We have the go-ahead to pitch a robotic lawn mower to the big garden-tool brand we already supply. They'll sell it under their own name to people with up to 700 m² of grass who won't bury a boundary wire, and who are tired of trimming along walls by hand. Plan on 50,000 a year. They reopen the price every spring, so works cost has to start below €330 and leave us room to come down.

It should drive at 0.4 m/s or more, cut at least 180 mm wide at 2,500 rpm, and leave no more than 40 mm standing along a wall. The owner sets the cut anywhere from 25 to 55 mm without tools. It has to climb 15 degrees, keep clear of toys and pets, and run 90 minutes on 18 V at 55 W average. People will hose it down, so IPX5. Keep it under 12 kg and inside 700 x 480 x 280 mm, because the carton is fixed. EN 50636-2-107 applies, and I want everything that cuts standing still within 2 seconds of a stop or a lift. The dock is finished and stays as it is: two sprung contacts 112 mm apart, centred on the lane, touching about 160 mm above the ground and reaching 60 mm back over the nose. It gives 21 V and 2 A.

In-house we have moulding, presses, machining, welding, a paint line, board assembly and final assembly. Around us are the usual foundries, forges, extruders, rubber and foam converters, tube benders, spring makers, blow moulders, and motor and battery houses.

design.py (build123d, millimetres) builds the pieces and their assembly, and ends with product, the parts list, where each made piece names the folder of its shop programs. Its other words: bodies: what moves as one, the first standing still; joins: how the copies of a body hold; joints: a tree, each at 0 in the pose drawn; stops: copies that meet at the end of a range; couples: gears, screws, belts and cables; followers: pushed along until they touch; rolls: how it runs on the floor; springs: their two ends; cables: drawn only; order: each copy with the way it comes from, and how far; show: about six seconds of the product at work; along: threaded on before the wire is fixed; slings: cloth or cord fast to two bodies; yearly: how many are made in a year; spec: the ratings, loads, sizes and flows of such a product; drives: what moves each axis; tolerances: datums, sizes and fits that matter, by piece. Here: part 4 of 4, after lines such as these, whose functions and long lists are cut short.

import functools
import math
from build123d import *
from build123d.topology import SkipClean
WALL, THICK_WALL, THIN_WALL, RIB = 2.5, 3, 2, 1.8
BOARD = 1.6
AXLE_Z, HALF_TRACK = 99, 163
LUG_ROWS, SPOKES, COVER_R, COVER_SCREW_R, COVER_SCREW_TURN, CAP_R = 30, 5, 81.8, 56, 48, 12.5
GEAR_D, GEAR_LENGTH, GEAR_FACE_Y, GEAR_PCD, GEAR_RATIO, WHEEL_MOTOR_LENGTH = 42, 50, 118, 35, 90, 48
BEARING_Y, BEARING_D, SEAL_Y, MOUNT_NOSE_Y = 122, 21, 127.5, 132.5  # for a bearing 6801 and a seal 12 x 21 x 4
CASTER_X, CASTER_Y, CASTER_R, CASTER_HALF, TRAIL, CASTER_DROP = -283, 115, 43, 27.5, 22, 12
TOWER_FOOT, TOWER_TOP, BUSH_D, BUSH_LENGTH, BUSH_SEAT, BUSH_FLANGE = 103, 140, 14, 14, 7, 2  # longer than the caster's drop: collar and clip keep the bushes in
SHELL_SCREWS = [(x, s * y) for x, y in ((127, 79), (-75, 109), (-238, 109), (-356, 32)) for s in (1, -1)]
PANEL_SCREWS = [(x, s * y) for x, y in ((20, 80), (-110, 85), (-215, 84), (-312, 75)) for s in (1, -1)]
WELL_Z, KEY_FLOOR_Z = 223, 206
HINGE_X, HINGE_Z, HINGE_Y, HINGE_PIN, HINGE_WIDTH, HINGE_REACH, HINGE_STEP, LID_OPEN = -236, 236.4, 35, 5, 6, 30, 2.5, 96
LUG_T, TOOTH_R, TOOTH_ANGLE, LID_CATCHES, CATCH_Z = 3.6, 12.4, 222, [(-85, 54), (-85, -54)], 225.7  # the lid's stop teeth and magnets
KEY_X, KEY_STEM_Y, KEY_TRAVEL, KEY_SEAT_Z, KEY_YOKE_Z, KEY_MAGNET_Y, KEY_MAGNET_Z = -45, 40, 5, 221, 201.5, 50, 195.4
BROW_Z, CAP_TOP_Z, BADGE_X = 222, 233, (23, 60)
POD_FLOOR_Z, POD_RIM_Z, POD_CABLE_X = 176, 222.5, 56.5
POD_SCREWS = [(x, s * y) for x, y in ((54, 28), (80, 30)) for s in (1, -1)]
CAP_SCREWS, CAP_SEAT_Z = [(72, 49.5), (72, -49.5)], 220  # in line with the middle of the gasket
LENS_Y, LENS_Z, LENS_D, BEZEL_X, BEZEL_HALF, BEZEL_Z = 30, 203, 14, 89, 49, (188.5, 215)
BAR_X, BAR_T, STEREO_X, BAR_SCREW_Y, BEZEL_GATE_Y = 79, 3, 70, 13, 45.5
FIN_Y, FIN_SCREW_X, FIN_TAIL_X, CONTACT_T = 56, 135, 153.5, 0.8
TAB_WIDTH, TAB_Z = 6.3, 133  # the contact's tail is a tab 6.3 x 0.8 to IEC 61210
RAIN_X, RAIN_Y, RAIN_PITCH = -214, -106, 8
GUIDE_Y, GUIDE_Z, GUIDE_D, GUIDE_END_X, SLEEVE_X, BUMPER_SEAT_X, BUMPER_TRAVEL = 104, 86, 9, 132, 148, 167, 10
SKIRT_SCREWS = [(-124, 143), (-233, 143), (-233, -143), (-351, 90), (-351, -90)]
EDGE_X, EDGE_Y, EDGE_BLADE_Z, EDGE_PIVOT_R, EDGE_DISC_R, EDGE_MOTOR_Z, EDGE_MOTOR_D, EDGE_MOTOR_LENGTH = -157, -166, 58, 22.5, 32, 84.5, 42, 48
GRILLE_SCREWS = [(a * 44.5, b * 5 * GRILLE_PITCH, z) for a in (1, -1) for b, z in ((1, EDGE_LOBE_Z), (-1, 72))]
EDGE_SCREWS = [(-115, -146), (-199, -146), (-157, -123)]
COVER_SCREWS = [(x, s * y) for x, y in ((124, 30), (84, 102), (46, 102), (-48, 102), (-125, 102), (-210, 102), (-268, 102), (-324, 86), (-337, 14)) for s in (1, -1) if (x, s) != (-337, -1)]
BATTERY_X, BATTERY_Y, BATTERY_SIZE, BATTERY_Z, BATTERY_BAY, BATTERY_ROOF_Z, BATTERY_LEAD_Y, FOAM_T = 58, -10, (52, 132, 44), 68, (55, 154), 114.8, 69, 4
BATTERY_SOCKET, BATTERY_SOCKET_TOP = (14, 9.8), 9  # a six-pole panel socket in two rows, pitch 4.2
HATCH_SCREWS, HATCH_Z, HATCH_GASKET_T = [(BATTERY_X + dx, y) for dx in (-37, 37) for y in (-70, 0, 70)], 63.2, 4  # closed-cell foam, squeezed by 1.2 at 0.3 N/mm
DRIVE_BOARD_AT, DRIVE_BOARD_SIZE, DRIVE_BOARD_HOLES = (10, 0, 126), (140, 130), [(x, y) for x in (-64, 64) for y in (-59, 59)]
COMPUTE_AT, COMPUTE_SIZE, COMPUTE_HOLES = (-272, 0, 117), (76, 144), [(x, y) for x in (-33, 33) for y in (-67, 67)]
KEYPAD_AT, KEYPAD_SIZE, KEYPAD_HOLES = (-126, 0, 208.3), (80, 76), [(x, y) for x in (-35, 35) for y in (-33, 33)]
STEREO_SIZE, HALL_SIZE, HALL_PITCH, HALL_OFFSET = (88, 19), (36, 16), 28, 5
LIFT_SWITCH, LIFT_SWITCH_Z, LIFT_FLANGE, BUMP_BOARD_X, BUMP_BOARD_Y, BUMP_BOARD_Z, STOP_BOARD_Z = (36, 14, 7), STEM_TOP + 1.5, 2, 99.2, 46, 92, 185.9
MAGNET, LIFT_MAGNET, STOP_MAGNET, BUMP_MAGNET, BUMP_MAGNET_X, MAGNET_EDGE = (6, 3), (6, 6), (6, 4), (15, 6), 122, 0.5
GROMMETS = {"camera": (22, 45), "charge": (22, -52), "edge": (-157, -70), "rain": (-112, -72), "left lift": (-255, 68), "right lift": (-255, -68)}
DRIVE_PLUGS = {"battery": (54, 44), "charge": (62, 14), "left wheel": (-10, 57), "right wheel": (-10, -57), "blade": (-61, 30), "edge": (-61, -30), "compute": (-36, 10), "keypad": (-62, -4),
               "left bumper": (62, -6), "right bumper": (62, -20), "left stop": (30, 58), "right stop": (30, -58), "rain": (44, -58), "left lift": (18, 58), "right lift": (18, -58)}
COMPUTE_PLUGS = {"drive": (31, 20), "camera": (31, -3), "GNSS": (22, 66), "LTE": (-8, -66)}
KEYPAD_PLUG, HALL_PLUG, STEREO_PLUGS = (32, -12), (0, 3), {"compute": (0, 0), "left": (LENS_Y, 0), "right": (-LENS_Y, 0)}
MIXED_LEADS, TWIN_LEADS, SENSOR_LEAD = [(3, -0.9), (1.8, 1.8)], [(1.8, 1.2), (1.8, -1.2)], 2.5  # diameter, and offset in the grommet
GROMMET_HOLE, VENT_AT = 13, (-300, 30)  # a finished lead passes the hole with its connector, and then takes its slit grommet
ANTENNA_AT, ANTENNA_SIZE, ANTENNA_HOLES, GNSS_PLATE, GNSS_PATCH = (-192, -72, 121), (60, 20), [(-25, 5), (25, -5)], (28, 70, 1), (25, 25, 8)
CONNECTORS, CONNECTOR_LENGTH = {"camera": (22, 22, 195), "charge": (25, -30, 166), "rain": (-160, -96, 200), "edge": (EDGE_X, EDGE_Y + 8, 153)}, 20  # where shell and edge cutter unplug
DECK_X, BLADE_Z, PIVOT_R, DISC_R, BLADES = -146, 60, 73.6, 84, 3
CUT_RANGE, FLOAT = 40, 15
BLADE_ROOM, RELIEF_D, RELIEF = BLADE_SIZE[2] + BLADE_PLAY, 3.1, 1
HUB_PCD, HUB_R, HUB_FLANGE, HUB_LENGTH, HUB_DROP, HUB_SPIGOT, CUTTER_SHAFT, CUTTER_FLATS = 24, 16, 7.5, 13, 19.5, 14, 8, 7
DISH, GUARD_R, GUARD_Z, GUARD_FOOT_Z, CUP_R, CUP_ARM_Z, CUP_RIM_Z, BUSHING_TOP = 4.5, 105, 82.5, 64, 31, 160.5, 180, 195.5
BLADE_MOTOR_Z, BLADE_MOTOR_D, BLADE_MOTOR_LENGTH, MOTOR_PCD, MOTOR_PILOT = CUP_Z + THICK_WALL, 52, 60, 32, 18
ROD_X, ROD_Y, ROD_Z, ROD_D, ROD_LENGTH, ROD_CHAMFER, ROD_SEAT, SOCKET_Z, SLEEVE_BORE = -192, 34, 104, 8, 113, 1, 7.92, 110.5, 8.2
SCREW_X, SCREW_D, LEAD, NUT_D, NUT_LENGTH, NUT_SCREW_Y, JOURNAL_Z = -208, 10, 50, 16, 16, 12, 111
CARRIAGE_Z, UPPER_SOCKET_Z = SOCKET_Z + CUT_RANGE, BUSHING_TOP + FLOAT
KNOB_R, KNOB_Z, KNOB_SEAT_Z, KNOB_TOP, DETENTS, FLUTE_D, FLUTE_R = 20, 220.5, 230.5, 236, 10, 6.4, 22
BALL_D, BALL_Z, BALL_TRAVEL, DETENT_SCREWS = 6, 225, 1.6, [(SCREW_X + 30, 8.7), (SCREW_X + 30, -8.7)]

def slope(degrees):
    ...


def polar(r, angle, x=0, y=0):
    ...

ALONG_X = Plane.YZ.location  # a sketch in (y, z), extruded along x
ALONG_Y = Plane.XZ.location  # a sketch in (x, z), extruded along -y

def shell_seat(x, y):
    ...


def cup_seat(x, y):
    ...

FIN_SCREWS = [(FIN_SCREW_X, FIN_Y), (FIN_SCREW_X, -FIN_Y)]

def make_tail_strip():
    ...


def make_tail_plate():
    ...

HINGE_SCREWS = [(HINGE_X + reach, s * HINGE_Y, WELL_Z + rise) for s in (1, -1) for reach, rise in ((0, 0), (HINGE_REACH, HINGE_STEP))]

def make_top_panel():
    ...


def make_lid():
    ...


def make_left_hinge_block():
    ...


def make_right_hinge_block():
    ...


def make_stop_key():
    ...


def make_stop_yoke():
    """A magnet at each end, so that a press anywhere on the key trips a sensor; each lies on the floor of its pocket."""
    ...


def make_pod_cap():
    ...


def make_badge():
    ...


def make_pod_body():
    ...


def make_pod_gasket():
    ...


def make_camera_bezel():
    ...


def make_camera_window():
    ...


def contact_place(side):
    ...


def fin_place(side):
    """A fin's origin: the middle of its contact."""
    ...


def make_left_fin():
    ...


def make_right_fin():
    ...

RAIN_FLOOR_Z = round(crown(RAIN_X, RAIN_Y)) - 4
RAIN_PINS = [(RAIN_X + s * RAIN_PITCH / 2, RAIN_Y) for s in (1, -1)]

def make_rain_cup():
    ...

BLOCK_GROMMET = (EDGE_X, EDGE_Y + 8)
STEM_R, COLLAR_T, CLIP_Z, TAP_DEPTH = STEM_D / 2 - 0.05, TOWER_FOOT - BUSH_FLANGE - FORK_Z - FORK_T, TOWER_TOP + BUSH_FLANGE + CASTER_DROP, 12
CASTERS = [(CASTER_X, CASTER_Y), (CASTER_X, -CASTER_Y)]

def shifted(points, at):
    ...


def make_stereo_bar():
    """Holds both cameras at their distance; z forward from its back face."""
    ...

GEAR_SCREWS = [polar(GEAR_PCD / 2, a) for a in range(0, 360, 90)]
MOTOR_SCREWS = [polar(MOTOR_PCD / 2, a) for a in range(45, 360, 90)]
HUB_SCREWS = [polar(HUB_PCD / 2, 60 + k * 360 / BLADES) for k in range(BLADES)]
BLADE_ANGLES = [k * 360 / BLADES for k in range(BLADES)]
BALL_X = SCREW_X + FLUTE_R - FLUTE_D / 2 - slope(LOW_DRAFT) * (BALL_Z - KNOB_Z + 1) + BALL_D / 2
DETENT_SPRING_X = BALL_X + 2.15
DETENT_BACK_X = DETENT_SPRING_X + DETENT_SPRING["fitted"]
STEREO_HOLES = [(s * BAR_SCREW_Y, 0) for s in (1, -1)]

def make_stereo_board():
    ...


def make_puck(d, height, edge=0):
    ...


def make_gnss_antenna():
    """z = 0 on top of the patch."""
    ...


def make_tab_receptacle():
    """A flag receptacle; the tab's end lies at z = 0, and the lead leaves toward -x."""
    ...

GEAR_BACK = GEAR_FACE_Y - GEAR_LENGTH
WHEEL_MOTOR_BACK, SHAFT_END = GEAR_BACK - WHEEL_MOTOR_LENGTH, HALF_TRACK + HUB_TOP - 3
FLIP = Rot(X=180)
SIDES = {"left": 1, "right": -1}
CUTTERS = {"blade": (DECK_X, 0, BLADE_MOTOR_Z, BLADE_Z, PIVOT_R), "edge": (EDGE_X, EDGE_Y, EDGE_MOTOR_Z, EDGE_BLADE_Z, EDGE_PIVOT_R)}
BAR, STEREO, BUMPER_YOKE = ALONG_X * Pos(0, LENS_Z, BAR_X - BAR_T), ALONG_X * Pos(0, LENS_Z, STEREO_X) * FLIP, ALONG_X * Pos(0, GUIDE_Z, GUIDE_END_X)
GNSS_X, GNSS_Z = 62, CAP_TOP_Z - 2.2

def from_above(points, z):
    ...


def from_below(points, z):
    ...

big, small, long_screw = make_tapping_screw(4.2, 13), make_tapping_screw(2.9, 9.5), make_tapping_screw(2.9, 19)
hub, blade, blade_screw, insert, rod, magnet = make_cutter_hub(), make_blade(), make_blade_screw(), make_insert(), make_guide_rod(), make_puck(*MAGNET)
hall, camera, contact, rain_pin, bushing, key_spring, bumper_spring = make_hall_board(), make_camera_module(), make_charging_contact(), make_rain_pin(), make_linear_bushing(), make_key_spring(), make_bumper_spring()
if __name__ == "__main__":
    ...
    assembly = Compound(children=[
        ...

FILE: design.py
        *[Pos(x, y, shell_seat(x, y) - WALL) * FLIP * big for x, y in SHELL_SCREWS],  # Shell screw
        Location() * make_tail_strip(),  # Tail strip-1
        Location() * make_tail_plate(),  # Tail plate-1
        fin_place(1) * make_left_fin(),  # Left fin-1
        fin_place(-1) * make_right_fin(),  # Right fin-1
        *[contact_place(s) * contact for s in (1, -1)],  # Charging contact
        *[Pos(FIN_TAIL_X, y, TAB_Z) * make_tab_receptacle() for _, y in FIN_SCREWS],  # Tab receptacle
        *[Pos(x, y, cup_seat(x, y) - THIN_WALL) * FLIP * small for x, y in FIN_SCREWS],  # Fin screw
        Location() * make_rain_cup(),  # Rain cup-1
        *[place * rain_pin for place in from_above(RAIN_PINS, RAIN_FLOOR_Z - 8.5)],  # Rain pin
        Location() * make_top_panel(),  # Top panel-1
        *[Pos(x, y, cup_seat(x, y) - THIN_WALL) * FLIP * small for x, y in PANEL_SCREWS],  # Panel screw
        Location() * make_lid(),  # Lid-1
        *[place * magnet for place in from_above(LID_CATCHES, CATCH_Z)],  # Lid magnet
        *[place * small for place in from_above(LID_CATCHES, WELL_Z)],  # Catch screw
        Pos(HINGE_X, HINGE_Y, HINGE_Z) * ALONG_Y * make_left_hinge_block(),  # Left hinge block-1
        Pos(HINGE_X, -HINGE_Y, HINGE_Z) * ALONG_Y * make_right_hinge_block(),  # Right hinge block-1
        *[Pos(x, y, z - WALL) * FLIP * small for x, y, z in HINGE_SCREWS],  # Hinge screw
        Location() * make_stop_key(),  # Stop key-1
        *[Pos(KEY_X, s * KEY_STEM_Y, KEY_FLOOR_Z) * key_spring for s in (1, -1)],  # Key spring
        Pos(KEY_X, 0, KEY_YOKE_Z) * make_stop_yoke(),  # Stop yoke-1
        *[Pos(KEY_X, s * KEY_STEM_Y, KEY_YOKE_Z - WALL) * FLIP * small for s in (1, -1)],  # Key screw
        *[Pos(KEY_X, s * KEY_MAGNET_Y, KEY_MAGNET_Z) * make_puck(*STOP_MAGNET) for s in (1, -1)],  # Stop magnet
        Location() * make_pod_body(),  # Pod body-1
        Pos(Z=POD_RIM_Z) * make_pod_gasket(),  # Pod gasket-1
        Location() * make_pod_cap(),  # Pod cap-1
        Pos(Z=CAP_TOP_Z) * make_badge(),  # Badge-1
        Pos(GNSS_X, 0, GNSS_Z) * make_gnss_antenna(),  # GNSS antenna-1
        *[place * small for place in from_below(CAP_SCREWS, CAP_SEAT_Z - THIN_WALL)],  # Cap screw
        *[place * small for place in from_below(POD_SCREWS, POD_FLOOR_Z - WALL)],  # Pod screw
        Location() * make_camera_bezel(),  # Camera bezel-1
        ALONG_X * Pos(Z=BEZEL_X) * make_camera_window(),  # Camera window-1
        BAR * make_stereo_bar(),  # Stereo bar-1
        *[BAR * Pos(s * LENS_Y) * camera for s in (1, -1)],  # Camera module
        STEREO * make_stereo_board(),  # Stereo board-1
        *[STEREO * place * long_screw for place in from_above(STEREO_HOLES, BOARD)],  # Stereo screw
    ])


# ================================================================ the product
UP, DOWN, AHEAD, BEHIND = [0, 0, 1], [0, 0, -1], [1, 0, 0], [-1, 0, 0]
BLACK, DARK, SILVER = "#19191b plastic", "#343436 plastic", "#96969b paint"
GEARMOTOR = "brushless motor 42 mm 18 V 25 W 3900 rpm with Hall encoder and planetary gearbox 90:1"
BLADE_MOTOR, EDGE_MOTOR = (f"sealed brushless motor {d} mm 18 V {watts} W {rpm} rpm with Hall encoder" for d, watts, rpm in ((BLADE_MOTOR_D, 60, 2500), (EDGE_MOTOR_D, 30, 3000)))
LEAD_SCREW = f"high-helix lead screw {SCREW_D} x {LEAD} with flange nut"  # its ends come machined to order; the helix is drawn plain


def one(*names):
    return [f"{name}-1" for name in names]


def copies(name, count, group=0):
    """The copies of a piece that belong to one of its equal groups."""
    return [f"{name}-{group * count + k + 1}" for k in range(count)]


def made(material, finish, *names, **more):
    return {name: {"folder": name.lower().replace(" ", "_"), "material": material, "finish": finish, **more} for name in names}


def bought(what, *names, **more):
    return {name: {"bought": what, **more} for name in names}


def thread(d, start, end, male=False):
    return {"male": male, "d": d, "pitch": {4: 0.7, 5: 0.8, 6: 1}[d], "from": list(start), "to": list(end)}


def step(what, way=None, travel=40, **more):
    return {"put": [what] if isinstance(what, str) else what, **({"from": way, "travel": travel} if way else {}), **more}


def group(name, *steps):
    return {"group": name, "steps": list(steps)}


def joint(name, kind, on, moves, at, axis, **more):
    return {"name": name, "type": kind, "on": on, "moves": moves, "at": list(at), "axis": axis, **more}


MOTOR_THREADS = [thread(4, (x, y, 0), (x, y, 8)) for x, y in MOTOR_SCREWS]
SHAFT_THREAD = [thread(4, (0, 0, 3 - HUB_DROP), (0, 0, 12 - HUB_DROP))]
PIECES = {
    **made("ASA", SILVER, "Shell", "Pod cap"),
    **made("ASA", DARK, "Top panel", "Lid", "Tail strip", "Tail plate", "Left fin", "Right fin"),
    **made("ASA", "#96969b plastic", "Rain cup"),
    **made("ASA", BLACK, "Pod body", "Camera bezel", "Wheel cover", "Hub cap", "Bumper", "Edge motor cover"),
    **made("ASA", "#a8211f plastic", "Stop key"),
    **made("PC", "#55555a plastic", "Badge"),
    **made("PC", "clear", "Camera window"),
    **made("PC-ABS", DARK, "Inner cover", "Stop yoke", "Bumper yoke"),
    **made("PP", BLACK, "Caster half"),
    **made("PP-GF30", BLACK, "Tub", "Skirt", "Nose panel", "Battery hatch", "Edge housing", "Edge guard", "Blade guard", "Motor cup", "Motor mount"),
    **made("PP-GF30", "#c8552a plastic", "Wheel body"),
    **made("PA6-GF30", BLACK, "Blade disc", "Edge disc"),
    **made("TPE", "black rubber", "Tread"),
    **made("acetal (POM)", BLACK, "Caster bush", "Left hinge block", "Right hinge block", "Height carriage", "Height knob", "Detent"),
    **made("silicone", "grey rubber", "Tub gasket"),
    **made("rubber EPDM", "black rubber", "Bellows", "Motor gasket"),
    **made("foam", "black foam", "Battery pad", "Pod gasket", "Hatch gasket"),
    **made("PET", "clear", "Keypad foil"),
    **made("aluminium A380", "aluminium", "Heat spreader", "Stereo bar"),
    **made("aluminium A380", "aluminium", "Cutter hub", threads=[thread(4, (x, y, 0), (x, y, HUB_FLANGE)) for x, y in HUB_SCREWS]),
    **made("steel DC01", "black paint", "Caster fork"),
    **made("stainless steel 304", "stainless steel", "Caster stem", "Caster axle", threads=[thread(6, (0, 0, 0), (0, 0, TAP_DEPTH))]),
    **made("stainless steel 304", "stainless steel", "Blade screw with thread lock", folder="blade_screw", threads=[thread(4, (0, 0, -BLADE_ROOM - RELIEF), (0, 0, -BLADE_ROOM - 6), male=True)]),
    **made("stainless steel 304", "stainless steel", "Key spring", "Bumper spring", "Detent spring"),
    **made("hardened shaft steel", "steel", "Guide rod"),
    **made("stainless steel 420", "stainless steel", "Blade"),
    **made("brass C260", "nickel", "Charging contact"),
    **made("FR4", "green", "Drive board", "Compute board", "Keypad board", "Stereo board", "Hall board"),
    **bought("TAPPING 4.2x13", "Cover screw", "Hatch screw", "Mount screw", "Edge screw", "Edge guard screw", "Skirt screw", "Nose screw", "Bumper screw", "Shell screw", finish="blackened steel"),
    **bought("TAPPING 2.9x9.5", "Drive board screw", "Compute board screw", "Spreader screw", "Keypad screw", "Hall board screw", "Wheel cover screw", "Nut screw", "Detent screw",
             "Edge cover screw", "Fin screw", "Panel screw", "Hinge screw", "Catch screw", "Lift switch screw", "Antenna screw", "Key screw", "Cap screw", "Pod screw"),
    **bought("TAPPING 2.9x19", "Stereo screw"),
    **bought("ISO7380 M4x10", "Gearbox screw with thread lock", "Knob screw with thread lock", "Motor screw with thread lock", "Hub screw with thread lock", "Disc screw with thread lock"),
    **bought("ISO7380 M5x12", "Wheel screw with thread lock"), **bought("ISO7380 M6x12", "Stem screw with thread lock", "Axle screw with thread lock"),
    **bought("ISO7089 M5", "Wheel washer"), **bought("ISO7089 M10", "Caster washer"), **bought("DIN6799 8", "Stem clip"),
    **bought("flanged heat-set insert M4 x 7, 6.3 over the knurl, for a 5.6 hole", "Blade insert", material="brass C360", finish="brass", grams=1, threads=[thread(4, (0, 0, -RELIEF), (0, 0, -7))]),
    **bought("knurled stainless contact pin 3 x 12 with a crimp barrel", "Rain pin", material="stainless steel 316", finish="stainless steel", grams=0.7),
    **bought("insulated flag receptacle 6.3 x 0.8", "Tab receptacle", material="brass C260", finish="red plastic", grams=1),
    **bought("potted Hall switch IP67 with ears and lead, 3 to 24 V, open drain, on by 20.5 mT, off by 10.5", "Lift switch", material="PA6", finish=BLACK, grams=5),
    **bought("MAGNET 6x3", "Lid magnet"), **bought("MAGNET 6x4", "Stop magnet"), **bought("MAGNET 6x6", "Lift magnet"), **bought("MAGNET 15x6", "Bumper magnet"), **bought("BALL 6", "Detent ball", finish="stainless steel"),
    **bought("linear ball bushing LM8SUU, 8 x 15 x 17", "Linear bushing", material="bearing steel 100Cr6", finish="steel", grams=11),
    **bought("six-pole connector 13 A a pole, pitch 4.2: snap-in panel socket and latching plug", "Battery socket", "Battery plug", material="PA6", finish="white plastic", grams=3),
    **bought("sealed in-line connector pair, ten poles and a coax", "Camera connector", material="PA6", finish=BLACK, grams=4),
    **bought("sealed in-line connector pair, three phases 8 A and five signals", "Edge connector", material="PA6", finish=BLACK, grams=4),
    **bought("sealed in-line connector pair, two poles 5 A", "Twin connector", material="PA6", finish=BLACK, grams=2),
    **bought("ORING 4x1", "Gearbox O-ring"), **bought("ORING 51x2", "Mount O-ring"), **bought("ORING 8x2", "Knob O-ring"), **bought("BEARING 6801", "Wheel bearing outer ring", "Wheel bearing inner ring"),
    **bought("radial shaft seal 12 x 21 x 4 NBR", "Shaft seal", material="rubber NBR", finish="black rubber", grams=2),
    **{name: {"bought": f"slit sealing grommet EPDM for a {GROMMET_HOLE} mm hole and {leads}", "material": "rubber EPDM", "finish": "black rubber", "grams": 1}
       for name, leads in (("Mixed grommet", "cables of 3 and 1.8 mm"), ("Twin grommet", "two cables of 1.8 mm"), ("Sensor grommet", "a cable of 2.5 mm"))},
    **bought("adhesive vent membrane 12 mm on a PET ring", "Vent membrane", material="PET", finish="white plastic", grams=0.1),
    **bought("adhesive waterproof acoustic mesh 10 mm on a PET ring", "Sound mesh", material="PET", finish=BLACK, grams=0.1),
    **bought("stainless band clamp (boot clip) 7 x 0.75", "Cup band", material="stainless steel 304", finish="stainless steel", grams=8, flexible=True),
    **bought("stainless band clamp (boot clip) 4.6 x 0.75", "Collar band", material="stainless steel 304", finish="stainless steel", grams=7, flexible=True),
    **bought("thermal pad 17 x 17 x 1, 5 W/mK", "Thermal pad", material="silicone", finish="grey rubber", grams=0.9),
    **bought("processor module 10 TOPS 5 V 4 W in the Compute Module 5 format, 55 x 40, with its two receptacles", "Processor", finish="#1d4a2c plastic", grams=13),
    **bought("printed LTE antenna 60 x 20 with two holes and a U.FL lead", "LTE antenna", finish=BLACK, grams=4),
    **bought("active dual-band RTK antenna, stacked patch 25 x 25 x 8 on a ground plate", "GNSS antenna", finish="#c9bfa6 plastic", grams=26),
    **bought("global-shutter USB camera module 5 V, 110 degree lens", "Camera module", finish="#10262c plastic", grams=7),
    **bought("lithium-ion battery pack 18 V 5 Ah 90 Wh 20 A with protection board, fuse and thermistor", "Battery", finish="#23406e plastic", grams=600),
    **bought(GEARMOTOR, "Wheel motor stator", finish="blackened steel", grams=220), **bought(GEARMOTOR, "Wheel motor rotor", finish="steel", grams=70),
    **bought(GEARMOTOR, "Wheel gearbox", finish="steel", grams=180, threads=[thread(4, (x, y, GEAR_FACE_Y), (x, y, GEAR_FACE_Y - 8)) for x, y in GEAR_SCREWS]),
    **bought(GEARMOTOR, "Gearbox output", finish="steel", grams=190, threads=[thread(5, (0, 0, SHAFT_END), (0, 0, SHAFT_END - 12))]),
    **bought(BLADE_MOTOR, "Blade motor stator", finish="blackened steel", grams=450, threads=MOTOR_THREADS), **bought(BLADE_MOTOR, "Blade motor rotor", finish="steel", grams=170, threads=SHAFT_THREAD),
    **bought(EDGE_MOTOR, "Edge motor stator", finish="blackened steel", grams=240, threads=MOTOR_THREADS), **bought(EDGE_MOTOR, "Edge motor rotor", finish="steel", grams=90, threads=SHAFT_THREAD),
    **bought(LEAD_SCREW, "Lead screw", material="aluminium 6061-T6", finish="aluminium", grams=23, threads=[thread(4, (0, 0, KNOB_SEAT_Z), (0, 0, KNOB_SEAT_Z - 9))]),
    **bought(LEAD_SCREW, "Lead nut", material="acetal (POM)", finish="#d8c877 plastic", grams=4),
}

BODIES = {"frame": one("Tub"), "carriage": one("Height carriage", "Lead nut") + copies("Nut screw", 2), "knob": one("Lead screw", "Height knob", "Knob screw with thread lock"),
          "deck": one("Motor cup", "Cup band", "Motor gasket", "Blade guard", "Blade motor stator") + copies("Motor screw with thread lock", 4) + copies("Linear bushing", 4),
          "lid": one("Lid") + copies("Lid magnet", 2), "detent": one("Detent ball"),
          "stop key": one("Stop key", "Stop yoke") + copies("Stop magnet", 2) + copies("Key screw", 2), "bumper": one("Bumper", "Bumper yoke") + copies("Bumper screw", 2) + copies("Bumper magnet", 2)}
JOINTS = [joint("height knob", "hinge", "frame", "knob", (SCREW_X, 0, KNOB_Z), UP, range=[0, 360 * CUT_RANGE / LEAD], after={"lid": LID_OPEN}, holds_by=one("Detent ball", "Height knob")),
          joint("detent", "slide", "frame", "detent", (BALL_X, 0, BALL_Z), AHEAD, range=[0, BALL_TRAVEL]),
          joint("cutting height", "slide", "frame", "carriage", (ROD_X, 0, CARRIAGE_Z), UP, range=[-CUT_RANGE, 0], after={"lid": LID_OPEN}),
          joint("deck float", "slide", "carriage", "deck", (ROD_X, 0, CUP_ARM_Z), UP, range=[0, FLOAT], holds_by="load"),
          joint("lid", "hinge", "frame", "lid", (HINGE_X, 0, HINGE_Z), [0, -1, 0], range=[0, LID_OPEN], holds_by="hand"),  # shut, its magnets hold it; open, it leans past centre
          joint("stop key", "slide", "frame", "stop key", (KEY_X, 0, KEY_SEAT_Z), UP, range=[-KEY_TRAVEL, 0]),
          joint("bumper", "slide", "frame", "bumper", (SLEEVE_X, 0, GUIDE_Z), AHEAD, range=[-BUMPER_TRAVEL, 0])]
STOPS = [{"joint": name, "at": at, "between": one(*pair)} for name, at, *pair in (
    ("cutting height", -CUT_RANGE, "Height carriage", "Tub"), ("cutting height", 0, "Height carriage", "Inner cover"), ("deck float", 0, "Motor cup", "Height carriage"),
    ("deck float", FLOAT, "Linear bushing", "Inner cover"), ("lid", 0, "Lid", "Top panel"), ("lid", LID_OPEN, "Lid", "Left hinge block"), ("stop key", 0, "Stop yoke", "Top panel"),
    ("stop key", -KEY_TRAVEL, "Stop key", "Top panel"), ("bumper", 0, "Bumper yoke", "Nose panel"), ("bumper", -BUMPER_TRAVEL, "Bumper", "Nose panel"),
    ("detent", 0, "Detent ball", "Height knob"), ("detent", BALL_TRAVEL, "Detent ball", "Detent"))]
COUPLES = [{"follows": "cutting height", "drive": "height knob", "ratio": -LEAD / 360, "between": one("Lead nut", "Lead screw"), "unit": True}]
JOINS = [[*one(a, b), "glue"] for a, b in (
    ("Vent membrane", "Inner cover"), ("Sound mesh", "Inner cover"), ("Keypad foil", "Inner cover"), ("Battery pad", "Battery"), ("Tail strip", "Shell"), ("Tail plate", "Shell"), ("Rain cup", "Shell"),
    ("Badge", "Pod cap"), ("GNSS antenna", "Pod cap"), ("Camera bezel", "Pod body"), ("Camera window", "Camera bezel"), ("Pod gasket", "Pod body"))]
JOINS += [[*one("Processor", "Compute board"), "solder"], [*one("Collar band", "Bellows"), "clamp"], [*one("Cup band", "Bellows"), "clamp"], [*one("Cup band", "Motor cup"), "clamp"],
          [*one("Battery socket", "Tub"), "snap"], *([bushing, "Motor cup-1", "press"] for bushing in copies("Linear bushing", 4)), *([rod, "Tub-1", "press"] for rod in copies("Guide rod", 2)),
          [*one("Bellows", "Tub"), "press"], [*one("Bellows", "Motor cup"), "press"]]  # the cuffs are pulled on, and it is the bands that grip
SPRINGS = [{"copy": "Detent spring-1", "from": ["frame", [DETENT_BACK_X, 0, BALL_Z]], "to": ["detent", [DETENT_SPRING_X, 0, BALL_Z]]}]
MOTORS, WHEEL_DRIVES, WHEEL_SETS, CASTER_SETS, DISCS = [], [], [], [], {}

for k, (side, s) in enumerate(SIDES.items()):
    own, out, inward, (x, y) = lambda *names: [f"{name}-{k + 1}" for name in names], [0, s, 0], [0, -s, 0], CASTERS[k]
    wheel, rotor, caster, roller = f"{side} wheel", f"{side} wheel rotor", f"{side} caster", f"{side} caster wheel"
    BODIES[wheel] = own("Gearbox output", "Wheel bearing inner ring", "Wheel body", "Tread", "Wheel cover", "Wheel washer", "Wheel screw with thread lock", "Hub cap") + copies("Wheel cover screw", SPOKES, k)
    halves, roller_bushes = copies("Caster half", 2, k), copies("Caster bush", 2, k + 2)
    BODIES[rotor], BODIES[roller] = own("Wheel motor rotor"), halves + roller_bushes
    BODIES[caster] = own("Caster stem", "Stem clip", "Lift magnet", "Caster fork", "Stem screw with thread lock", "Caster axle", "Caster washer", "Axle screw with thread lock")
    JOINTS += [joint(wheel, "hinge", "frame", wheel, (0, s * BEARING_Y, AXLE_Z), [0, 1, 0]), joint(rotor, "hinge", "frame", rotor, (0, s * GEAR_BACK, AXLE_Z), [0, 1, 0]),
               joint(caster, "turn-slide", "frame", caster, (x, y, TOWER_FOOT), UP, range={"slide": [-CASTER_DROP, 0], "turn": [-180, 180]}, lifted=True, holds_by="load"),
               joint(roller, "hinge", caster, roller, (x - TRAIL, y, CASTER_R), [0, 1, 0])]
    COUPLES.append({"follows": rotor, "drive": wheel, "ratio": GEAR_RATIO, "between": own("Wheel motor rotor", "Gearbox output"), "unit": True})
    MOTORS.append({"joint": wheel, "by": own("Wheel motor stator", "Wheel motor rotor"), "rated": 2.1, "peak": 4, "speed": 260})
    SPRINGS += [{"copy": own("Key spring")[0], "from": ["frame", [KEY_X, s * KEY_STEM_Y, KEY_FLOOR_Z]], "to": ["stop key", [KEY_X, s * KEY_STEM_Y, KEY_SEAT_Z]]},
                {"copy": own("Bumper spring")[0], "from": ["frame", [SLEEVE_X, s * GUIDE_Y, GUIDE_Z]], "to": ["bumper", [BUMPER_SEAT_X, s * GUIDE_Y, GUIDE_Z]]}]
    JOINS += [[*own("Tread", "Wheel body"), "overmould"], [*own("Hub cap", "Wheel cover"), "snap"],
              [*own("Wheel bearing outer ring", "Motor mount"), "press"],  # a push fit in H7, kept in by the inner ring and the seal
              [*own("Wheel bearing inner ring", "Gearbox output"), "glue"],  # a slip fit, steel on steel, bonded with a medium-strength retaining compound
              [*own("Shaft seal", "Motor mount"), "press"], *([*pair, "press"] for pair in zip(roller_bushes, halves)), [*halves, "weld"],  # the halves are welded by ultrasound
              [*own("Lift magnet", "Caster stem"), "glue"], [*own("Stem clip", "Caster stem"), "snap"], *([bush, "Tub-1", "press"] for bush in copies("Caster bush", 2, k)),
              [*own("Bumper magnet"), "Bumper yoke-1", "glue"], [*own("Stop magnet"), "Stop yoke-1", "glue"], [*own("Lid magnet"), "Lid-1", "glue"],
              [*own("Camera module"), "Stereo bar-1", "glue"], [*own("Rain pin"), "Rain cup-1", "press"], [f"{side.title()} fin-1", *own("Charging contact"), "overmould"],
              [*own("Tab receptacle", "Charging contact"), "press"]]
    WHEEL_DRIVES += [group(f"{side} drive", step(own("Motor mount")), step(own("Wheel bearing outer ring", "Wheel bearing inner ring"), out, 50),  # pressed on its outer ring, with an anvil in the empty mount
                           step(copies("Gearbox O-ring", 4, k), inward), step(own("Wheel motor stator", "Wheel motor rotor", "Wheel gearbox", "Gearbox output"), inward, 80),
                           step(copies("Gearbox screw with thread lock", 4, k), out), step(own("Shaft seal"), out, 50), step(own("Mount O-ring"), inward, 90)),
                     step(f"@{side} drive", out, 140), step(copies("Mount screw", 4, k), out, 70)]
    CASTER_SETS += [step(copies("Caster bush", 2, k)[0], DOWN), step(copies("Caster bush", 2, k)[1], UP, 90),
                    group(roller, step(halves[0]), step(halves[1], [0, -1, 0]), step(roller_bushes[0], [0, 1, 0]), step(roller_bushes[1], [0, -1, 0])),
                    group(caster, step(own("Caster fork")), step(own("Caster stem"), UP), step(own("Stem screw with thread lock"), DOWN, 70), step(own("Lift magnet"), UP), step(own("Caster washer"), [0, 1, 0]),
                          step(f"@{roller}", [0, 1, 0], 60), step(own("Caster axle"), [0, 1, 0], 70), step(own("Axle screw with thread lock"), [0, -1, 0])),
                    step(f"@{caster}", DOWN, 100), step(own("Stem clip"), path=[[0, s * 18, 0], [0, 0, 90]])]
    WHEEL_SETS += [group(wheel, step(own("Wheel body")), step(own("Tread"), out), step(own("Wheel cover"), out), step(copies("Wheel cover screw", SPOKES, k), inward)),  # the tread is moulded on
                   step(f"@{wheel}", out, 70), step(own("Wheel washer"), out, 60), step(own("Wheel screw with thread lock"), out, 70), step(own("Hub cap"), out, 60)]

for k, (name, (x, y, face, z, r)) in enumerate(CUTTERS.items()):
    disc, motor, hub = f"{name} disc", one(f"{name.title()} motor stator", f"{name.title()} motor rotor"), [f"Cutter hub-{k + 1}", f"Hub screw with thread lock-{k + 1}"]
    screws, inserts, blades, pivots = (copies(piece, BLADES, k) for piece in ("Disc screw with thread lock", "Blade insert", "Blade", "Blade screw with thread lock"))
    BODIES[disc] = [motor[1], *hub, f"{disc.capitalize()}-1", *screws, *inserts, *pivots]
    JOINTS.append(joint(disc, "hinge", "frame" if k else "deck", disc, (x, y, face), UP))
    for blade_name, angle in zip(blades, BLADE_ANGLES):
        BODIES[blade_name.lower()] = [blade_name]
        JOINTS.append(joint(blade_name.lower(), "hinge", disc, blade_name.lower(), (*polar(r, angle, x, y), z), UP, slack=True))
    JOINS += [[piece, f"{disc.capitalize()}-1", "press"] for piece in inserts]  # set hot, so that the plastic fills the knurl
    MOTORS.append({"joint": disc, "by": motor, **({"rated": 0.09, "peak": 0.2, "speed": 18000} if k else {"rated": 0.22, "peak": 0.45, "speed": 15000})})
    DISCS[name] = [step(hub[0], DOWN, 90), step(hub[1], DOWN, 90), group(disc, step(one(disc.capitalize())), step(inserts, DOWN), step(blades, DOWN), step(pivots, DOWN)),
                   step(f"@{disc}", DOWN, 90), step(screws, DOWN, 90)]

ORDER = [
    step("Tub-1"), step("Battery socket-1", UP, 80), *WHEEL_DRIVES, step("Skirt-1", DOWN, 150), step(copies("Skirt screw", len(SKIRT_SCREWS)), DOWN, 160), *CASTER_SETS,
    step(copies("Hall board", 2), UP, 150), step(copies("Hall board screw", 4), UP, 150), step(copies("Lift switch", 2), UP, 90), step(copies("Lift switch screw", 4), UP, 90),
    step("LTE antenna-1", UP, 120), step(copies("Antenna screw", 2), UP, 120), step(copies("Guide rod", 2), UP, 120),
    group("height screw", step("Height carriage-1"), step(one("Lead nut", "Lead screw"), UP, 80), step(copies("Nut screw", 2), UP, 70)), step("@height screw", UP, 130),
    group("deck", step("Motor cup-1"), step("Bellows-1", DOWN, 80), step("Cup band-1", in_place="tied"), step("Motor gasket-1", UP, 120),  # both bands are wrapped round and crimped
          step(copies("Linear bushing", 2, 1), DOWN, 100), step(copies("Linear bushing", 2), UP), step(one("Blade motor stator", "Blade motor rotor"), UP, 130)),
    step("@deck", UP, 170), step("Collar band-1", in_place="tied"), step("Blade guard-1", DOWN, 90), step(copies("Motor screw with thread lock", 4), DOWN, 90),
    step("Drive board-1", UP, 100), step(copies("Drive board screw", 4), UP, 110),
    group("computer", step("Compute board-1"), step("Processor-1", UP), step("Thermal pad-1", UP), step("Heat spreader-1", UP), step(copies("Spreader screw", 2), DOWN)),
    step("@computer", UP, 120), step(copies("Compute board screw", 4), UP, 120), step("Tub gasket-1", UP, 100),
    group("cover", step("Inner cover-1"), step(one("Vent membrane", "Keypad foil"), UP, 70), step("Sound mesh-1", DOWN, 90),
          step(["Keypad board-1", *copies("Hall board", 2, 1)], DOWN, 90), step(copies("Keypad screw", 4) + copies("Hall board screw", 4, 1), DOWN, 90)),
    step("@cover", UP, 110), step(copies("Cover screw", len(COVER_SCREWS)), UP, 110),  # keypad and stop leads are plugged, and the others fed through, with the cover 110 up
    step(copies("Mixed grommet", 2) + copies("Twin grommet", 2) + copies("Sensor grommet", 2), UP, 70), step("Knob O-ring-1", UP), step("Height knob-1", UP), step("Knob screw with thread lock-1", UP),
    group("detent", step("Detent-1"), step("Detent spring-1", BEHIND), step("Detent ball-1", BEHIND)), step("@detent", path=[[3, 0, 0], [0, 0, 40]]), step(copies("Detent screw", 2), UP),
    step(["Camera connector-1", *copies("Twin connector", 2)], UP, 90),
    *WHEEL_SETS,
    group("edge cutter", step("Edge housing-1"), step(one("Edge motor stator", "Edge motor rotor"), UP, 80), step(copies("Motor screw with thread lock", 4, 1), DOWN, 60), step("Edge motor cover-1", UP),
          step(copies("Edge cover screw", 2), UP, 50), step("Mixed grommet-3", UP), step("Edge connector-1", UP)),
    step("@edge cutter", DOWN, 150), step(copies("Edge screw", len(EDGE_SCREWS)), DOWN, 160),  # before the shell, so that its connector lies open
    group("camera", step("Camera bezel-1"), step("Camera window-1", AHEAD), group("stereo bar", step("Stereo bar-1"), step(copies("Camera module", 2), BEHIND)), step("@stereo bar", BEHIND),
          step("Stereo board-1", BEHIND), step(copies("Stereo screw", 2), BEHIND)),
    group("pod", step("Pod body-1"), step("Mixed grommet-4", UP, 60), step("@camera", AHEAD, 60), step("Pod gasket-1", UP),
          group("pod cap", step("Pod cap-1"), step("Badge-1", UP), step("GNSS antenna-1", DOWN)), step("@pod cap", UP),
          step(copies("Cap screw", 2), DOWN, 60)),
    group("lid", step("Lid-1"), step(copies("Lid magnet", 2), DOWN), step("Left hinge block-1", path=[[0, 5, 0], [0, 0, -30]]), step("Right hinge block-1", path=[[0, -5, 0], [0, 0, -30]])),
    group("stop yoke", step("Stop yoke-1"), step(copies("Stop magnet", 2), UP)),
    group("top", step("Top panel-1"), step("@pod", UP, 80), step(copies("Pod screw", 4), DOWN), step(copies("Key spring", 2), UP, 50), step("Stop key-1", UP, 50), step("@stop yoke", DOWN),
          step(copies("Key screw", 2), DOWN), step(copies("Catch screw", 2), UP), step("@lid", UP), step(copies("Hinge screw", 4), DOWN, 70)),
    *(group(f"{side} fin", step(f"Charging contact-{k + 1}"), step(f"{side.title()} fin-1", UP)) for k, side in enumerate(SIDES)),  # moulded round the contact
    group("rain sensor", step("Rain cup-1"), step(copies("Rain pin", 2), DOWN)),
    group("shell", step("Shell-1"), step(one("Tail strip", "Tail plate"), BEHIND, 110), step("@left fin", UP, 110), step("@right fin", UP, 110), step(copies("Fin screw", 2), DOWN, 70),
          step(copies("Tab receptacle", 2), DOWN, 70), step("@rain sensor", UP), step("@top", UP, 80), step(copies("Panel screw", len(PANEL_SCREWS)), DOWN, 150)),
    step("@shell", UP, 160), step(copies("Shell screw", len(SHELL_SCREWS)), DOWN, 240),
    group("nose", step("Nose panel-1"), step(copies("Bumper spring", 2), AHEAD, 50), step("Bumper-1", AHEAD, 90), step("Bumper yoke-1", BEHIND, 70), step(copies("Bumper screw", 2), BEHIND, 70),
          step(copies("Bumper magnet", 2), BEHIND, 60)),
    step("@nose", AHEAD, 130), step(copies("Nose screw", 2), AHEAD, 90),
    step("Battery plug-1", DOWN, 90), group("battery", step("Battery-1"), step("Battery pad-1", UP)), step("@battery", DOWN, 120),  # plugged in the empty bay, with the pack beside it on its leads
    step("Hatch gasket-1", DOWN, 70), step("Battery hatch-1", DOWN, 70), step(copies("Hatch screw", len(HATCH_SCREWS)), DOWN, 80),
    *DISCS["blade"], *DISCS["edge"], step("Edge guard-1", DOWN, 90), step(copies("Edge guard screw", len(GRILLE_SCREWS)), DOWN, 90)]


def cable(d, *corners, moving=0, finish="black rubber"):
    """A cable along corners, bent at over three diameters; its first corners may ride on the deck."""
    points = [Vector(*corner) for corner in corners]
    ways = [(b - a).normalized() for a, b in zip(points, points[1:])]
    through = [(0, points[0], ways[0])]
    for k, (before, after) in enumerate(zip(ways, ways[1:]), 1):
        reach = 3.3 * d * slope(before.get_angle(after) / 2)
        through += [(k, points[k] - before * reach, before), (k, points[k] + after * reach, after)]
    through.append((len(ways), points[-1], ways[-1]))
    return {"d": d, "finish": finish, "through": [["deck" if k < moving else "frame", [round(v, 2) for v in at], [round(v, 3) for v in way]] for k, at, way in through]}


def onto(plug, lane, height, shift=(0, 0)):
    """The last two corners of a cable: from its lane down onto a plug of the drive or the compute board."""
    (x, y, z), (u, v) = (DRIVE_BOARD_AT, DRIVE_PLUGS[plug]) if plug in DRIVE_PLUGS else (COMPUTE_AT, COMPUTE_PLUGS[plug])
    return [(x + u + shift[0], y + v + shift[1], at) for at in (lane, z + BOARD + height)]


def down_through(grommet, top, bottom, aside=0):
    return [(GROMMETS[grommet][0], GROMMETS[grommet][1] + aside, z) for z in (top, bottom)]


def from_pod(top, bottom, aside):
    """Out of the pod, and through a loop with its connector, which lets the shell be lifted and unplugged."""
    x, _, z = CONNECTORS["camera"]
    return [(POD_CABLE_X, aside, top), (POD_CABLE_X, aside, 164 - aside / 3), (x, aside, 164 - aside / 3), (x, aside, z - aside), *down_through("camera", z - aside, bottom, -aside)]


VH, XH, GH, COAX, POWER_LANE = 16.5, 9.8, 7.3, 2, 154.5  # heights of the JST and U.FL plugs when mated; the lane of the thick leads lies three diameters over them
STEREO_FACE, EDGE_LEAD_Z, BLADE_LEAD_Z = STEREO_X - BOARD - GH, EDGE_MOTOR_Z + EDGE_MOTOR_LENGTH, BLADE_MOTOR_Z + BLADE_MOTOR_LENGTH
BLADE_LOOP_Z = CUP_RIM_Z + 6.5  # the blade motor's leads pass over the cup's rim, and under the keypad's pins when the deck floats
KEYPAD_LEAD = shifted([KEYPAD_PLUG], KEYPAD_AT)[0]
CABLES = [cable(2.5, *onto("compute", 148, XH)[::-1], (-36, 52, 148), (-100, 60, 148), (-241, 60, 148), *onto("drive", 148, XH)),
          cable(2.5, (*KEYPAD_LEAD, KEYPAD_AT[2] - XH), (*KEYPAD_LEAD, 118), (KEYPAD_LEAD[0], -50, 118), (-74, -50, 118), (-74, -6, 118), (-74, -6, 146), *onto("keypad", 146, GH)),  # with a loop for lifting the cover
          cable(3, (STEREO_FACE, -0.9, LENS_Z), (43, -0.9, LENS_Z), *from_pod(181.7, 141, -0.9), (22, 80, 141), (-231, 80, 141), (-231, 14, 141), *onto("camera", 141, GH)),
          cable(1.8, *from_pod(GNSS_Z - GNSS_PATCH[2] - GNSS_PLATE[2], 148, 1.8), (22, 81, 148), (-250, 81, 148), *onto("GNSS", 148, COAX)),
          cable(1.2, *((ANTENNA_AT[0] - ANTENNA_SIZE[0] / 2 - run, ANTENNA_AT[1] - 5, ANTENNA_AT[2] + BOARD + 0.6) for run in (-3, 10)), (-250, -82, 127), *onto("LTE", 127, COAX))]
for k, finish in ((-1, "red plastic"), (0, "black rubber"), (1, "white plastic")):  # twin leads for plus, minus and thermistor; the pack's are 110 long, so that it can lie beside its bay
    y, z = BATTERY_LEAD_Y + 3 * k, 91 + 3 * k
    CABLES += [cable(2.2, (80, BATTERY_Y + BATTERY_SIZE[1] / 2, z), (80, y, z), (80, y, 71), (35, y, 71), (35, y, 87), (BATTERY_X, y, 87), (BATTERY_X, y, BATTERY_ROOF_Z - 19), finish=finish),
               cable(2.2, *((BATTERY_X + 4 * k, BATTERY_LEAD_Y, z) for z in (BATTERY_ROOF_Z + BATTERY_SOCKET_TOP, POWER_LANE)), *onto("battery", POWER_LANE, VH, (6 * k, 0)), finish=finish)]
for d, height, lane, aside, shift in ((3, VH, POWER_LANE, 0.9, (0, 0)), (1.8, GH, 148, -1.8, (0, 14))):  # each motor's phases, then its Hall encoder
    CABLES += [cable(d, (DECK_X + 14, 14 + aside, BLADE_LEAD_Z), (DECK_X + 14, 14 + aside, BLADE_LOOP_Z), (-106, 22 + aside, BLADE_LOOP_Z), (-100, 22 + aside, 128), (-72, 26 + aside, 128), (-72, 26 + aside, lane),
                     *onto("blade", lane, height, shift), moving=3),
               cable(d, (EDGE_X, BLOCK_GROMMET[1] + aside, EDGE_LEAD_Z), (EDGE_X, BLOCK_GROMMET[1] + aside, 174 - aside), *down_through("edge", 174 - aside, 144 - aside, -aside), (-84, -58 - aside, 144 - aside),
                     (-68, -40 - aside, lane), *onto("edge", lane, height, shift))]
    for side, s in SIDES.items():
        x, y = -31 + 2 * aside, s * (29 + aside)
        CABLES.append(cable(d, (-15, y, AXLE_Z + 14.7), (x, y, 119), (x, s * 72, 119), (x, s * 72, lane), *onto(f"{side} wheel", lane, height, (s * shift[1], 0))))
for (side, s), (rain_x, _) in zip(SIDES.items(), RAIN_PINS):
    bump, stop = (BUMP_BOARD_X - HALL_PLUG[1], s * BUMP_BOARD_Y), (KEY_X, s * (KEY_MAGNET_Y - HALL_OFFSET - HALL_PLUG[1]))
    charge_y, rain_y = (CONNECTORS[lead][1] + s * 1.2 for lead in ("charge", "rain"))
    CABLES += [cable(SENSOR_LEAD, *((CASTER_X, s * (CASTER_Y - LIFT_SWITCH[1] / 2 - run), LIFT_SWITCH_Z + LIFT_SWITCH[2] / 2) for run in (0, 10)), (-272, s * 84, 173), *down_through(f"{side} lift", 173, 144.5),
                     (-225, s * 76, 144.5), (28, s * 76, 144.5), *onto(f"{side} lift", 144.5, GH)),
               cable(SENSOR_LEAD, (*bump, BUMP_BOARD_Z + BOARD + GH), (*bump, 144.5), *onto(f"{side} bumper", 144.5, GH)),
               cable(SENSOR_LEAD, (*stop, STOP_BOARD_Z - BOARD - GH), (*stop, 151.3), (-85, stop[1], 151.3), (-85, s * 68, 151.3), *onto(f"{side} stop", 151.3, GH)),  # with a loop for lifting the cover
               cable(1.8, *((FIN_TAIL_X - TAB_WIDTH / 2 - run, s * FIN_Y, TAB_Z - 2) for run in (0.7, 4.7)), (135, s * 45, 141), (112, s * 42, 152), (96, s * 40, 166),
                     (72, charge_y, 166), (-2, charge_y, 166), (-2, charge_y, 192), *down_through("charge", 192, 147, s * 1.2), *onto("charge", 147, XH, (0, s * 1.25)), finish="red plastic" if s > 0 else "black rubber"),
               cable(1.8, (rain_x, RAIN_Y, RAIN_FLOOR_Z - 8.5), (rain_x, RAIN_Y, 200), (-190, rain_y, 200), (-112, rain_y, 200), *down_through("rain", 200, 148.5 + s, s * 1.2),
                     (-95, -81, 148.5 + s), (54, -79, 148.5 + s), *onto("rain", 148.5 + s, GH, (s * 0.6, 0))),
               cable(1, (BAR_X - BAR_T - 2, s * LENS_Y, LENS_Z + 8.5), (BAR_X - BAR_T - 2, s * LENS_Y, 217), (56, s * LENS_Y, 217), (56, s * LENS_Y, LENS_Z), (STEREO_FACE, s * LENS_Y, LENS_Z))]


product = {
    "name": "Robotic lawn mower with edge cutter", "yearly": 50000,
    "pieces": PIECES, "bodies": BODIES, "joins": JOINS, "joints": JOINTS, "stops": STOPS, "couples": COUPLES, "drives": MOTORS, "springs": SPRINGS,
    "followers": [{"joint": "detent", "between": one("Detent ball", "Height knob"), "toward": -1}],
    "slings": [["Bellows-1", "frame", "deck"]],  # a rubber boot that rolls, and never comes taut
    "tolerances": {"Motor mount": {"features": [{"at": [0, 0, BEARING_Y + 2], "d": BEARING_D, "size": "H7"}]}},
    "rolls": {"along": AHEAD, "wheels": [wheel for k, side in enumerate(SIDES) for wheel in ([f"{side} wheel", f"Tread-{k + 1}"], [f"{side} caster wheel", *copies("Caster half", 2, k)])]},
    # Rails: 18 V from the battery, on two poles each way, through the drive board's 20 A plug-in fuse and shunt: 9.3 A with all motors at their rating, 18.4 A with all at their limit.
    #        5 V, 2 A from the drive board's converter for the compute board and the cameras; 3.3 V, 0.3 A for controller, keypad, encoders and Hall sensors.
    #        The first key, or the dock, starts that converter; the controller holds it on, and lets go on a long press. Off, the bridges sleep.
    # Charging: 21 V, 2 A from the dock through the fins, a 3 A fuse, a shunt, a switch and a diode. The controller closes the switch only while the pack's thermistor
    #           reads 0 to 45 C, and opens it when the current has fallen to 0.25 A.
    # Motors: each has its own timer, a three-phase bridge that limits its current, a phase cable on a VH plug (10 A) and a Hall encoder cable on a GH plug.
    #         Rated and limit: wheels 1.4 and 2.7 A each, blade 3.9 and 8 A, edge cutter 1.9 and 4.3 A.
    # Brakes: whatever turns a bridge off also loads its three phases with 1.2 ohms each, on transistors of their own; the main disc (18 J) stands in 1.5 s.
    # Sensors: two potted lift switches, two bumper and two stop Hall boards, and the rain pins, each on its own cable and input of the drive board; gyroscope on that board.
    #          Each camera has its USB pair through the stereo board to the processor module; RTK and LTE antennas by coax to the compute board. There is no fan.
    # Stop: in hardware, either stop sensor or any broken wire of it turns off and brakes all four motors, and both casters hanging, the two cutters.
    #       One caster may hang over a hollow: the controller stops the cutters if that lasts 1 s, or if the mower tilts. It keeps the drives off until the start keys are pressed.
    "cables": CABLES, "order": ORDER,
    "show": [{"move": {"lid": LID_OPEN}, "seconds": 0.7}, {"move": {"height knob": 180}, "seconds": 0.8}, {"move": {"lid": 0}, "seconds": 0.6},
             {"move": {"roll": 900, "blade disc": 3600, "edge disc": 4320}, "seconds": 2.6, "steady": True}, {"move": {"bumper": -BUMPER_TRAVEL, "deck float": 10}, "seconds": 0.4},
             {"move": {"roll": 700, "bumper": 0, "deck float": 0}, "seconds": 0.6}, {"move": {"stop key": -KEY_TRAVEL}, "seconds": 0.3}],
    "spec": {"size": [621, 420, 247], "grams": 10550, "volts": 18, "watts": 55, "ip": 5, "run_hours": 1.5, "use": "outdoor", "rpm": 2500},  # sealed to IPX5
}
